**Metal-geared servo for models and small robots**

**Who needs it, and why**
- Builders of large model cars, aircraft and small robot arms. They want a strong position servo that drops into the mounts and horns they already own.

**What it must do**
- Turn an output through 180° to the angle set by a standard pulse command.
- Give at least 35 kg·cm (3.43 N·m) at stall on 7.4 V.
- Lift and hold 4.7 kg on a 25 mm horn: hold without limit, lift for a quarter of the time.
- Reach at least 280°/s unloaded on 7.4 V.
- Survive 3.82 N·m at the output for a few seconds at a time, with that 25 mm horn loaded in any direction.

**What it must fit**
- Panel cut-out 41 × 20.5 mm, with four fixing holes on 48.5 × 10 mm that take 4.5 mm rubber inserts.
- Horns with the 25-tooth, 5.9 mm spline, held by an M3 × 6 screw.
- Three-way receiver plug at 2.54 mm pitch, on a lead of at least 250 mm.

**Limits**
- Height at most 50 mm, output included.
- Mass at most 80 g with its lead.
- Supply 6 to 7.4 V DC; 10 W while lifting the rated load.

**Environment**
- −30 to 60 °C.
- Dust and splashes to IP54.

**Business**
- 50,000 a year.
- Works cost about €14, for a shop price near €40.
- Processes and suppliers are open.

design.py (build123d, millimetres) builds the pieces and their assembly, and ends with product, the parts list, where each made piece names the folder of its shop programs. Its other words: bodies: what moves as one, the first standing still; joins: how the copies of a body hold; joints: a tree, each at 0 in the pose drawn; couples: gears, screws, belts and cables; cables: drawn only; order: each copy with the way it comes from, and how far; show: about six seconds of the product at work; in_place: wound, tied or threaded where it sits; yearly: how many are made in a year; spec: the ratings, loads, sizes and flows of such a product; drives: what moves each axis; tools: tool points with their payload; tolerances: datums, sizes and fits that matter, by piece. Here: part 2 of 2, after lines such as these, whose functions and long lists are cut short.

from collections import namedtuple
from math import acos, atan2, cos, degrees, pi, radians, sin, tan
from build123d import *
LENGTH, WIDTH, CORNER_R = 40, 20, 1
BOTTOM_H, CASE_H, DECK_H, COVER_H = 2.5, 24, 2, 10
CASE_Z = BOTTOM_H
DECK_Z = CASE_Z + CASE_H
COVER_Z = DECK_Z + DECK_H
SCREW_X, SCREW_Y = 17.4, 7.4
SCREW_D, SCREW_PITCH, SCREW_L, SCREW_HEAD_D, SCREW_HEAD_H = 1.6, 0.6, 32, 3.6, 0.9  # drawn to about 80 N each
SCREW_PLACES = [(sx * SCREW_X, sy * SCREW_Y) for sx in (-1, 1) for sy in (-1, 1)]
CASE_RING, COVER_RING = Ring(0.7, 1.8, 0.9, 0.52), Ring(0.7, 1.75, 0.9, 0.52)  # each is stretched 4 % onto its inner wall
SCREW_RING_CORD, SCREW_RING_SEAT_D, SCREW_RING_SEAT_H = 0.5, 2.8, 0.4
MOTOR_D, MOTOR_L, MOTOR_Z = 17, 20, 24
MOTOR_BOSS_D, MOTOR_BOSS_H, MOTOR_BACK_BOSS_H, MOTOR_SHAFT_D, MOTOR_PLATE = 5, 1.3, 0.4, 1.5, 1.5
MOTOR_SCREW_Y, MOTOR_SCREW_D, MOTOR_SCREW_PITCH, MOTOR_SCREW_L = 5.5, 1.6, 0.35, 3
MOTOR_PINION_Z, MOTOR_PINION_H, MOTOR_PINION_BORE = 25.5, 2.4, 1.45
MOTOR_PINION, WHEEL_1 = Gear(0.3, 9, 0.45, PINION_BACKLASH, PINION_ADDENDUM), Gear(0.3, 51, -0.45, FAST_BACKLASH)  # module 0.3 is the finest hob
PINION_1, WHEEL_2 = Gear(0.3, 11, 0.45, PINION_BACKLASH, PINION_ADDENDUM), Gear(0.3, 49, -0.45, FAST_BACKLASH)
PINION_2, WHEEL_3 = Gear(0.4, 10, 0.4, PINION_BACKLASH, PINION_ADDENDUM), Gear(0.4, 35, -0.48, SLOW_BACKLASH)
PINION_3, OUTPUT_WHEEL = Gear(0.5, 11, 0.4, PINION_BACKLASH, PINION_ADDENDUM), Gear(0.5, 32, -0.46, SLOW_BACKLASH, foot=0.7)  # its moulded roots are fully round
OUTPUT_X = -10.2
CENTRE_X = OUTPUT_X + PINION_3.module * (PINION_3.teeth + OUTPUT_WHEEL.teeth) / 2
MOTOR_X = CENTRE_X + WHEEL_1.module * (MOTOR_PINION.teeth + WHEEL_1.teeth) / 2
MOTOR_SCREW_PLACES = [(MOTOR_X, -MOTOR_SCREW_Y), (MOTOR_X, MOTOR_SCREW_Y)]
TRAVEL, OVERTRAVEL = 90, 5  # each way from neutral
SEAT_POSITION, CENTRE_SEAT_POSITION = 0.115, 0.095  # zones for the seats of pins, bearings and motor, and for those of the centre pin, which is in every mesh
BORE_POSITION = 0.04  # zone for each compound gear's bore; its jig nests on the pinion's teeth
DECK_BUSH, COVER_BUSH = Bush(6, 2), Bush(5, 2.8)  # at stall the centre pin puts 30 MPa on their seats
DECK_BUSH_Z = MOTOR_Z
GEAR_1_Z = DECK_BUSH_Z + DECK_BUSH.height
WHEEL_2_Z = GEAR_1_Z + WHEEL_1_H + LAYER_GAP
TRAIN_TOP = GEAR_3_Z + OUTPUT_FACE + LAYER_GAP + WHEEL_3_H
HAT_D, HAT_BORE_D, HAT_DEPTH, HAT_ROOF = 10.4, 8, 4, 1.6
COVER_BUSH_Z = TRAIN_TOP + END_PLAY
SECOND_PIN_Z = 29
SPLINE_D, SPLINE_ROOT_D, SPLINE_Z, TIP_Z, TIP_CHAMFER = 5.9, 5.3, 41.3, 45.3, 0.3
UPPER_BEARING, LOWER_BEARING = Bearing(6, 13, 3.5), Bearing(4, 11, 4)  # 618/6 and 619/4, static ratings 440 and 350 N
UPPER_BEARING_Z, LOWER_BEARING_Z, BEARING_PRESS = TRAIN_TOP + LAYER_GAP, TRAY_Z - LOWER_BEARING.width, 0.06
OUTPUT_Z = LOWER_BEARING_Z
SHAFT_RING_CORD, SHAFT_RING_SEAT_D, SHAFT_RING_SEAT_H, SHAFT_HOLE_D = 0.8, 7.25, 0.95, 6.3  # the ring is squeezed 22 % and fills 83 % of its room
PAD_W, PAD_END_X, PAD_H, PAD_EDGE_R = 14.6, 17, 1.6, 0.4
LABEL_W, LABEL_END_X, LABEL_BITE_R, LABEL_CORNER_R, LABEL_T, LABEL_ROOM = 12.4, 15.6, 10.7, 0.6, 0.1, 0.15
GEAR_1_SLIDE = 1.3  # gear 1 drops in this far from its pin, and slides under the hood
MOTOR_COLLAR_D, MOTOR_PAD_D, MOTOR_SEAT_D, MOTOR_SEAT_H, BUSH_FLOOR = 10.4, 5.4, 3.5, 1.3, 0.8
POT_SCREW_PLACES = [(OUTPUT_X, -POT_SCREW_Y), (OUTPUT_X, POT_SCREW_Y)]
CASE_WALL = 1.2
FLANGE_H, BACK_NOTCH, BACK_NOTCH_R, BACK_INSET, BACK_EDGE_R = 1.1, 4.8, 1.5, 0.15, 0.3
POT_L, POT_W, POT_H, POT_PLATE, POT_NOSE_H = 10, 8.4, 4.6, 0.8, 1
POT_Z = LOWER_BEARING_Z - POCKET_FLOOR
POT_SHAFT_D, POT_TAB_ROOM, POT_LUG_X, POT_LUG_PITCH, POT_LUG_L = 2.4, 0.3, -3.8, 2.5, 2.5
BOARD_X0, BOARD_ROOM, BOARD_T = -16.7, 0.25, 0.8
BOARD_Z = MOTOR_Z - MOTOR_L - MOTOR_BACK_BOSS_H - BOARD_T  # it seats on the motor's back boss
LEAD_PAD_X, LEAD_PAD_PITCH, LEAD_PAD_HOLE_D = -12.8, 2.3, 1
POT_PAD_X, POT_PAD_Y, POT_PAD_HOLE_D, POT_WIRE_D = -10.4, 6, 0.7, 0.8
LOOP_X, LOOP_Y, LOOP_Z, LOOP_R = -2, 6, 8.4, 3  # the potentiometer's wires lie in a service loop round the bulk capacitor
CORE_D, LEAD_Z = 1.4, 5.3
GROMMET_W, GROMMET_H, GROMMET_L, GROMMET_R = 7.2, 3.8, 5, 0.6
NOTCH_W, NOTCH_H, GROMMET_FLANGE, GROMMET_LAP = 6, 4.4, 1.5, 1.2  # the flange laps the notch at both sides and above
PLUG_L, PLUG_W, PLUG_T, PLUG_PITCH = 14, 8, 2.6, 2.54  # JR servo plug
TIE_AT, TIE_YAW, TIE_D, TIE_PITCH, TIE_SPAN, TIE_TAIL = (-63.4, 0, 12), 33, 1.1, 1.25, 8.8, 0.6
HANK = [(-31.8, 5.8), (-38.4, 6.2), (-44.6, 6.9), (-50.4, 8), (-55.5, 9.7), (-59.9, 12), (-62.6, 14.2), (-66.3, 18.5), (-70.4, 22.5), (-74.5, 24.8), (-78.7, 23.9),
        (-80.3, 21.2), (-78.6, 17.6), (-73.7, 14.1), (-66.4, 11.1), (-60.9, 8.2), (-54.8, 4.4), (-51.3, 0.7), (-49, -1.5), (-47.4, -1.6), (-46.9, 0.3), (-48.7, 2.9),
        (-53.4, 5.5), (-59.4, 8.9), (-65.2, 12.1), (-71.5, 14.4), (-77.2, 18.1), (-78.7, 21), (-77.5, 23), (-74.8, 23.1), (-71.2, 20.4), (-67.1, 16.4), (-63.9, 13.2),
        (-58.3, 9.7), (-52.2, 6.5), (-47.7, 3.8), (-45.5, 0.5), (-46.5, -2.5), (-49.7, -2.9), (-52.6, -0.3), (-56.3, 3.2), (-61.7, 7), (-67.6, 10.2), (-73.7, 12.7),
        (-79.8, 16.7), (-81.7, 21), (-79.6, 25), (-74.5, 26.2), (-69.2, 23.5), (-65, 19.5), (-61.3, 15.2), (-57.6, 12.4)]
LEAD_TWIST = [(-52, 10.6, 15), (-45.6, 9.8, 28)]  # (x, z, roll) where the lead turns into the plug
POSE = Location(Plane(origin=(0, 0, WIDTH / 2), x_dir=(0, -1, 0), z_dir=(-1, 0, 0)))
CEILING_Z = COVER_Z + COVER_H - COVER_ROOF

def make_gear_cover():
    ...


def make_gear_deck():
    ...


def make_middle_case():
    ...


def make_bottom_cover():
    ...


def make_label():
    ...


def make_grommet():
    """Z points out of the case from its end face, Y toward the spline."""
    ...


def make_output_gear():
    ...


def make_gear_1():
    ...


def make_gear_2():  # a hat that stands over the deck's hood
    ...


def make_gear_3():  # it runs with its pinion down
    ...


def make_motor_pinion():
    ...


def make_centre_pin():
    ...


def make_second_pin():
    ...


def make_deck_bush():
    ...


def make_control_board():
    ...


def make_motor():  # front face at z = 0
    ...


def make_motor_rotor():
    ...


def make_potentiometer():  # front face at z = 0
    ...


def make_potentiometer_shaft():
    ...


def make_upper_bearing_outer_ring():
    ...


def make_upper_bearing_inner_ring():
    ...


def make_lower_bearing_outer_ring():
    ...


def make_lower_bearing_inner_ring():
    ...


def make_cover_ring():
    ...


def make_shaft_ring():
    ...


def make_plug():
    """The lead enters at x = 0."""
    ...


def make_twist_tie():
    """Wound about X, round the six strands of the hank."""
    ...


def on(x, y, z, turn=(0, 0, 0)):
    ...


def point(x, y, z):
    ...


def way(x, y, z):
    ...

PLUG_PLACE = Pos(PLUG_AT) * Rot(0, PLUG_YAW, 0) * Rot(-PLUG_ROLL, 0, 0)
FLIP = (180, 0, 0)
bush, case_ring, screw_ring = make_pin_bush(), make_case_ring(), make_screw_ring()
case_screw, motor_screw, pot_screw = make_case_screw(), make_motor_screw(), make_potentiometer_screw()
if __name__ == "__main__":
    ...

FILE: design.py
    assembly = Compound(children=[
        on(0, 0, CASE_Z) * make_middle_case(),  # Middle case-1
        on(0, 0, 0) * make_bottom_cover(),  # Bottom cover-1
        on(0, 0, DECK_Z) * make_gear_deck(),  # Gear deck-1
        on(0, 0, COVER_Z) * make_gear_cover(),  # Gear cover-1
        on(0, 0, COVER_Z + COVER_H + PAD_H - LABEL_T) * make_label(),  # Label-1
        on(OUTPUT_X, 0, OUTPUT_Z) * make_output_gear(),  # Output gear-1
        on(OUTPUT_X, 0, UPPER_BEARING_Z + UPPER_BEARING.width + SHAFT_RING_SEAT_H - SHAFT_RING_CORD / 2) * make_shaft_ring(),  # Shaft O-ring-1
        on(OUTPUT_X, 0, UPPER_BEARING_Z) * make_upper_bearing_outer_ring(),  # Upper bearing outer ring-1
        on(OUTPUT_X, 0, UPPER_BEARING_Z) * make_upper_bearing_inner_ring(),  # Upper bearing inner ring-1
        on(OUTPUT_X, 0, LOWER_BEARING_Z) * make_lower_bearing_outer_ring(),  # Lower bearing outer ring-1
        on(OUTPUT_X, 0, LOWER_BEARING_Z) * make_lower_bearing_inner_ring(),  # Lower bearing inner ring-1
        on(CENTRE_X, 0, TRAIN_TOP, FLIP) * make_gear_3(),  # Third gear-1
        on(MOTOR_X, 0, WHEEL_2_Z) * make_gear_2(),  # Second gear-1
        on(CENTRE_X, 0, GEAR_1_Z) * make_gear_1(),  # First gear-1
        on(MOTOR_X, 0, MOTOR_PINION_Z) * make_motor_pinion(),  # Motor pinion-1
        on(CENTRE_X, 0, DECK_BUSH_Z) * make_centre_pin(),  # Centre pin-1
        on(MOTOR_X, 0, SECOND_PIN_Z) * make_second_pin(),  # Second pin-1
        on(CENTRE_X, 0, DECK_BUSH_Z) * make_deck_bush(),  # Deck bush-1
        *[on(x, 0, COVER_BUSH_Z + COVER_BUSH.height, FLIP) * bush for x in (CENTRE_X, MOTOR_X)],  # Pin bush
        on(MOTOR_X, 0, MOTOR_Z) * make_motor(),  # Motor-1
        on(MOTOR_X, 0, MOTOR_Z) * make_motor_rotor(),  # Motor rotor-1
        *[on(x, y, MOTOR_Z + MOTOR_SEAT_H) * motor_screw for x, y in MOTOR_SCREW_PLACES],  # Motor screw
        on(OUTPUT_X, 0, POT_Z) * make_potentiometer(),  # Potentiometer-1
        on(OUTPUT_X, 0, POT_Z) * make_potentiometer_shaft(),  # Potentiometer shaft-1
        *[on(x, y, POT_Z - POT_H - POT_PLATE, FLIP) * pot_screw for x, y in POT_SCREW_PLACES],  # Potentiometer screw
        on(0, 0, BOARD_Z) * make_control_board(),  # Control board-1
        POSE * Location(Plane((-LENGTH / 2, 0, LEAD_Z), x_dir=(0, -1, 0), z_dir=(-1, 0, 0))) * make_grommet(),  # Grommet-1
        *[on(0, 0, z) * case_ring for z in (CASE_Z + CASE_RING.groove_h / 2, DECK_Z - CASE_RING.groove_h / 2)],  # Case O-ring
        on(0, 0, COVER_Z - COVER_RING.groove_h / 2) * make_cover_ring(),  # Cover O-ring-1
        *[on(x, y, BOTTOM_H - FLANGE_H, FLIP) * case_screw for x, y in SCREW_PLACES],  # Case screw
        *[on(x, y, BOTTOM_H - FLANGE_H + SCREW_RING_SEAT_H / 2) * screw_ring for x, y in SCREW_PLACES],  # Screw O-ring
        POSE * PLUG_PLACE * make_plug(),  # Plug-1
        on(*TIE_AT, (0, TIE_YAW, 0)) * make_twist_tie(),  # Twist tie-1
    ])


def cable(diameter, finish, points, first=None, last=None):
    """A cable that runs smoothly through points in the servo's frame."""
    points = [Vector(p) for p in points]
    ways = [(b - a).normalized() + (c - b).normalized() for a, b, c in zip(points, points[1:], points[2:])]
    ways = [first or points[1] - points[0], *ways, last or points[-1] - points[-2]]
    return {"d": diameter, "finish": finish, "through": [["case", point(*p), way(*w)] for p, w in zip(points, ways)]}


def lead_core(side, colour):
    """One core of the flat lead, from its pad on the board to its socket in the plug."""
    y, pad_y, pad_z = side * CORE_D, side * LEAD_PAD_PITCH, BOARD_Z + BOARD_T + CORE_D / 2
    inside = [(LEAD_PAD_X, pad_y, pad_z), (-LENGTH / 2 + CASE_WALL + GROMMET_FLANGE, y, LEAD_Z), (-LENGTH / 2 - GROMMET_L, y, LEAD_Z)]
    twist = [(x, y * cos(radians(roll)), z + y * sin(radians(roll))) for x, z, roll in LEAD_TWIST]
    crimp = [(PLUG_PLACE * Pos(x, side * PLUG_PITCH, 0)).position for x in (0, 1.9)]
    return cable(CORE_D, colour, [*inside, *[(x, y, z) for x, z in HANK], *twist, *crimp])


def pot_wire(side, colour):
    """One wire of the potentiometer, some 40 long: the three lie one above another, and each drops to its pad in turn."""
    x, y, z = OUTPUT_X + POT_LUG_X, side * POT_LUG_PITCH, LOOP_Z + side * (POT_WIRE_D + 0.1)
    lug, pad_x = POT_Z - POT_H - POT_PLATE - POT_LUG_L, POT_PAD_X - side * POT_LUG_PITCH
    bends = [((x, y, lug), (0, 0, -1)), ((x + LOOP_R * (1 + abs(side)) / 4, y - LOOP_R, z), (1, -2, 0) if side >= 0 else (4, -3, 0)),
             ((x + 2 * LOOP_R, -LOOP_Y, z), (1, 0, 0)), ((LOOP_X - LOOP_R, -LOOP_Y, z), (1, 0, 0)), ((LOOP_X, LOOP_R - LOOP_Y, z), (0, 1, 0)),
             ((LOOP_X, LOOP_Y - LOOP_R, z), (0, 1, 0)), ((pad_x + LOOP_R, LOOP_Y, z), (-1, 0, 0)), ((pad_x, POT_PAD_Y, BOARD_Z + BOARD_T), (0, 0, -1))]
    return {"d": POT_WIRE_D, "finish": colour, "through": [["case", point(*p), way(*w)] for p, w in bends]}


def hinge(name, x, **more):
    return {"name": name, "type": "hinge", "on": "case", "moves": name, "at": point(x, 0, COVER_Z), "axis": way(0, 0, 1), **more}


def mesh(follows, drive, small, large, between):
    return {"follows": follows, "drive": drive, "ratio": -large.teeth / small.teeth, "between": between}


def put(*copies, side=1, travel=30):
    return {"put": list(copies), "from": way(0, 0, side), "travel": travel}


def group(name, *steps):
    return {"group": name, "steps": list(steps)}


def seat_at(x, z, base):
    """A point 1 mm into a seat that begins at z, in the frame of a piece that stands at base."""
    return [x, 0, round(z + 1 - base, 2)]


def made(folder, material, finish, **more):
    return {"folder": folder, "material": material, "finish": finish, **more}


def bought(name, material, finish, grams, **more):
    return {"bought": name, "material": material, "finish": finish, "grams": grams, **more}


MOTOR_NAME = "brushed DC motor 17 x 20, 7.4 V, 13600 rpm, stall 0.021 N m at 4.4 A, counterclockwise at the shaft with plus on its marked tab, knurled shaft 1.5, two M1.6 in its face, with suppression varistor, for 100 C at its can and 125 C in its winding"
POT_NAME = "servo potentiometer 5k linear, 220 degrees, with ears and a split flat shaft, for 100 C"
UPPER_NAME, LOWER_NAME = "open ball bearing 618/6, 6 x 13 x 3.5", "open ball bearing 619/4, 4 x 11 x 4"
CASE_SCREWS, SCREW_RINGS = ([f"{name}-{k}" for k in (1, 2, 3, 4)] for name in ("Case screw", "Screw O-ring"))
GEAR_STEEL, HOUSING = "case-hardening steel 16MnCr5", "PA6-GF30"

product = {
    "name": "Digital servo actuator, standard size, 35 kg cm, metal gears",
    "yearly": 50000,
    "pieces": {
        "Middle case": made("middle_case", "aluminium 6063-T6", "#1fa6ec anodised aluminium"),
        "Bottom cover": made("bottom_cover", HOUSING, "black plastic"),
        "Gear deck": made("gear_deck", HOUSING, "black plastic"),
        "Gear cover": made("gear_cover", HOUSING, "black plastic"),
        "Label": made("label", "PET", "#f0504a plastic"),  # printed with a hot-surface sign
        "Grommet": made("grommet", "rubber NBR", "black rubber"),
        "Output gear": made("output_gear", GEAR_STEEL, "steel"),
        "Third gear": made("gear_3", GEAR_STEEL, "steel"),
        "Second gear": made("gear_2", GEAR_STEEL, "steel"),
        "First gear": made("gear_1", GEAR_STEEL, "steel"),
        "Motor pinion": made("motor_pinion", "brass C360", "brass"),
        "Centre pin": made("centre_pin", "bearing steel 100Cr6", "ground steel"),
        "Second pin": made("second_pin", "bearing steel 100Cr6", "ground steel"),
        "Pin bush": made("pin_bush", "brass C360", "brass"),
        "Deck bush": made("deck_bush", "brass C360", "brass"),
        "Control board": made("control_board", "FR4", "green plastic"),
        "Motor": bought(MOTOR_NAME, "steel", "zinc steel", 14,
                        threads=[{"male": False, "d": MOTOR_SCREW_D, "pitch": MOTOR_SCREW_PITCH, "from": [0, y, 0], "to": [0, y, -MOTOR_PLATE - 0.8]} for _, y in MOTOR_SCREW_PLACES]),
        "Motor rotor": bought(MOTOR_NAME, "steel", "copper", 7),
        "Potentiometer": bought(POT_NAME, "PBT", "dark grey plastic", 1.2),
        "Potentiometer shaft": bought(POT_NAME, "brass", "brass", 0.6),
        "Upper bearing outer ring": bought(UPPER_NAME, "bearing steel", "ground steel", 1.3),
        "Upper bearing inner ring": bought(UPPER_NAME, "bearing steel", "ground steel", 0.6),
        "Lower bearing outer ring": bought(LOWER_NAME, "bearing steel", "ground steel", 1.2),
        "Lower bearing inner ring": bought(LOWER_NAME, "bearing steel", "ground steel", 0.5),
        "Motor screw": {"bought": "ISO7045 M1.6x3"},
        "Case screw": bought("thread-forming screw for plastics 1.6 x 32, wide low head, cross recess", "steel", "nickel steel", 0.5,
                             threads=[{"male": True, "d": SCREW_D, "pitch": -SCREW_PITCH, "from": [0, 0, 8 - SCREW_L], "to": [0, 0, -SCREW_L]}]),
        "Potentiometer screw": {"bought": "TAPPING 2x5"},
        "Case O-ring": bought("O-ring 33 x 0.7, NBR", "rubber NBR", "black rubber", 0.04),
        "Cover O-ring": bought("O-ring 33 x 0.7, NBR", "rubber NBR", "black rubber", 0.04),
        "Shaft O-ring": bought("O-ring 5.8 x 0.8, NBR", "rubber NBR", "black rubber", 0.01),
        "Screw O-ring": bought("O-ring 1.5 x 0.5, NBR", "rubber NBR", "black rubber", 0.002),
        "Plug": bought("JR servo plug for 7.4 V DC power and signal, 3 crimped sockets at 2.54, 3 A lasting, 5 A peak", "PBT", "black plastic", 0.6),
        "Twist tie": bought("twist tie, PVC on soft wire, 80 long", "PVC", "black plastic", 0.2),
    },
    "bodies": {
        "case": [],
        "output": ["Output gear-1", "Upper bearing inner ring-1", "Lower bearing inner ring-1", "Potentiometer shaft-1"],
        "gear 3": ["Third gear-1"],
        "gear 2": ["Second gear-1"],
        "gear 1": ["First gear-1"],
        "rotor": ["Motor rotor-1", "Motor pinion-1"],
    },
    "joins": [
        ["Motor pinion-1", "Motor rotor-1", "press"],
        ["Lower bearing outer ring-1", "Gear deck-1", "press"],  # both bearings are also shut in between their seats' floors and the gear's shoulders
        ["Upper bearing outer ring-1", "Gear cover-1", "press"],
        ["Deck bush-1", "Gear deck-1", "press"],
        ["Pin bush-1", "Gear cover-1", "press"],
        ["Pin bush-2", "Gear cover-1", "press"],
        ["Label-1", "Gear cover-1", "glue"],
        ["Control board-1", "Motor-1", "solder"],
    ],
    "joints": [hinge("output", OUTPUT_X, range=[-TRAVEL, TRAVEL]), hinge("gear 3", CENTRE_X), hinge("gear 2", MOTOR_X), hinge("gear 1", CENTRE_X), hinge("rotor", MOTOR_X)],
    "couples": [
        mesh("gear 3", "output", PINION_3, OUTPUT_WHEEL, ["Third gear-1", "Output gear-1"]),
        mesh("gear 2", "gear 3", PINION_2, WHEEL_3, ["Second gear-1", "Third gear-1"]),
        mesh("gear 1", "gear 2", PINION_1, WHEEL_2, ["First gear-1", "Second gear-1"]),
        mesh("rotor", "gear 1", MOTOR_PINION, WHEEL_1, ["Motor pinion-1", "First gear-1"]),
    ],
    # At 7.4 V the lead and bridge leave 4.2 A: 0.020 N m x 257 x 75 % gives 3.82 N m at stall, and 13600 rpm / 257 gives 316 degrees a second.
    # At 6 V both are a fifth less. The firmware ends the travel; the two pegs meet cover and deck OVERTRAVEL beyond it.
    # Duty: holding the rated torque takes 1.5 W, and may last at 60 C; lifting with it takes 4 W, for a quarter of the time. Stall is for seconds.
    "drives": [{"joint": "output", "by": ["Motor-1", "Motor rotor-1"], "rated": 1.16, "peak": 3.82, "speed": 316, "brake": False}],
    "tools": [{"on": "Output gear-1", "at": point(OUTPUT_X, 0, TIP_Z), "payload_kg": 4.7}],  # the load hangs on the user's horn, 25 mm off this point
    # Rail VIN: 6 to 7.4 V from a battery or regulator that has its own fuse, 4.4 A at most, through the red and brown cores (22 AWG) to J1.
    # Rail +5V: 10 mA from the regulator U2, for the controller U1 and the potentiometer.
    # Motor: interlocked H-bridge Q1 to Q4 on VIN, over the shunt R8; its tabs are soldered through the board at M1, beside the thermistor R15.
    # Potentiometer: red from its counterclockwise end (+Y) to +5V at RV1.1, white from its wiper to RV1.2 and the ADC of U1, black to ground at RV1.3.
    # Command pulse: the orange core to J1, and on to U1. A longer pulse puts plus on the motor's marked tab at M1.1, and turns the output counterclockwise.
    # Heat passes from the motor's can into the middle case. U1 works the winding's temperature out from shunt and thermistor,
    # and folds the current back before 125 C in the winding or 100 C in the case; with the pulse or the wiper lost it shorts the motor.
    # Board parts and all wires are rated for a case at 100 C.
    # It has no holding brake, fan or stop button: a stop cuts VIN outside.
    "cables": [
        lead_core(1, "#5a3028 plastic"), lead_core(0, "#d8301c plastic"), lead_core(-1, "#f58a2e plastic"),
        pot_wire(-1, "black plastic"), pot_wire(0, "white plastic"), pot_wire(1, "red plastic"),
    ],
    "order": [
        put("Middle case-1"),
        group("motor", put("Motor-1", "Motor rotor-1"), put("Motor pinion-1", travel=5)),
        group("deck", put("Gear deck-1"),
              put("Potentiometer-1", "Potentiometer shaft-1", side=-1, travel=20),  # with three wires on its lugs
              put("Potentiometer screw-1", "Potentiometer screw-2", side=-1, travel=8),
              put("Case O-ring-2", side=-1, travel=16),  # stretched onto its land
              put("Deck bush-1", travel=8), put("Lower bearing outer ring-1", "Lower bearing inner ring-1", travel=10),
              {"put": ["First gear-1"], "path": [[GEAR_1_SLIDE * v for v in way(-1, 0, 0)], [10 * v for v in way(0, 0, 1)]]},
              put("Centre pin-1", "Second pin-1", travel=16),
              put("@motor", side=-1, travel=20),  # its marked tab toward +Y
              put("Motor screw-1", "Motor screw-2", travel=10)),
        put("@deck", travel=26),  # with heat-sink paste on the motor's can
        put("Cover O-ring-1", travel=8),
        put("Second gear-1", travel=14),
        put("Output gear-1", travel=12),  # pegs and potentiometer at mid-travel
        put("Third gear-1", travel=18),  # then the train is greased
        group("cover", put("Gear cover-1"), put("Shaft O-ring-1", side=-1, travel=14),  # greased
              put("Upper bearing outer ring-1", "Upper bearing inner ring-1", side=-1, travel=13), put("Pin bush-1", "Pin bush-2", side=-1, travel=12)),
        put("@cover", travel=18),
        # Beside the case, the lead with its grommet and the potentiometer's wires are soldered to the programmed board. Board and grommet
        # then go in together, the motor's tabs are soldered from below, and the first pulse on the test stand stores the neutral.
        put("Control board-1", "Grommet-1", side=-1, travel=12),
        group("bottom", put("Bottom cover-1"), put("Case O-ring-1", travel=5)),  # stretched onto its land
        put("@bottom", side=-1, travel=5),
        put(*SCREW_RINGS, side=-1, travel=4),
        put(*CASE_SCREWS, side=-1, travel=35),
        put("Label-1", travel=8),
        {"put": ["Plug-1"], "from": [0, 0, 1], "travel": 20},
        {"put": ["Twist tie-1"], "in_place": "tied"},
    ],
    "show": [
        {"move": {"output": TRAVEL}, "seconds": 1},
        {"move": {"output": -TRAVEL}, "seconds": 2},
        {"move": {"output": TRAVEL / 2}, "seconds": 1.5},
        {"move": {"output": -TRAVEL / 3}, "seconds": 0.8},
        {"move": {"output": 0}, "seconds": 0.7},
    ],
    # Deck and cover set the centre distances of the gears
    "tolerances": {
        "Gear deck": {"datums": [[0, WIDTH / 2 - 0.2, 0], seat_at(CENTRE_X, DECK_BUSH_Z, DECK_Z), seat_at(MOTOR_X, SECOND_PIN_Z, DECK_Z)],
                      "features": [{"at": seat_at(CENTRE_X, DECK_BUSH_Z, DECK_Z), "position": CENTRE_SEAT_POSITION},
                                   *[{"at": seat_at(x, z, DECK_Z), "position": SEAT_POSITION} for x, z in ((OUTPUT_X, LOWER_BEARING_Z), (MOTOR_X, SECOND_PIN_Z), (MOTOR_X, MOTOR_Z))]]},
        "Gear cover": {"datums": [[0, SCREW_Y + COVER_RING.radius, 0], seat_at(OUTPUT_X, CEILING_Z, COVER_Z), seat_at(MOTOR_X, COVER_BUSH_Z, COVER_Z)],
                       "features": [{"at": seat_at(x, COVER_BUSH_Z, COVER_Z), "position": zone} for x, zone in ((CENTRE_X, CENTRE_SEAT_POSITION), (MOTOR_X, SEAT_POSITION))]},
        **{gear: {"features": [{"at": seat_at(0, z, 0), "position": BORE_POSITION}]} for gear, z in (("First gear", 0), ("Second gear", HAT_DEPTH), ("Third gear", 0))},
    },
    "spec": {"grams": 71, "volts": 7.4, "watts": 10, "ip": 54, "celsius": [-30, 60], "loads": [{"joint": "output", "newton_metres": 3.82}]},
}
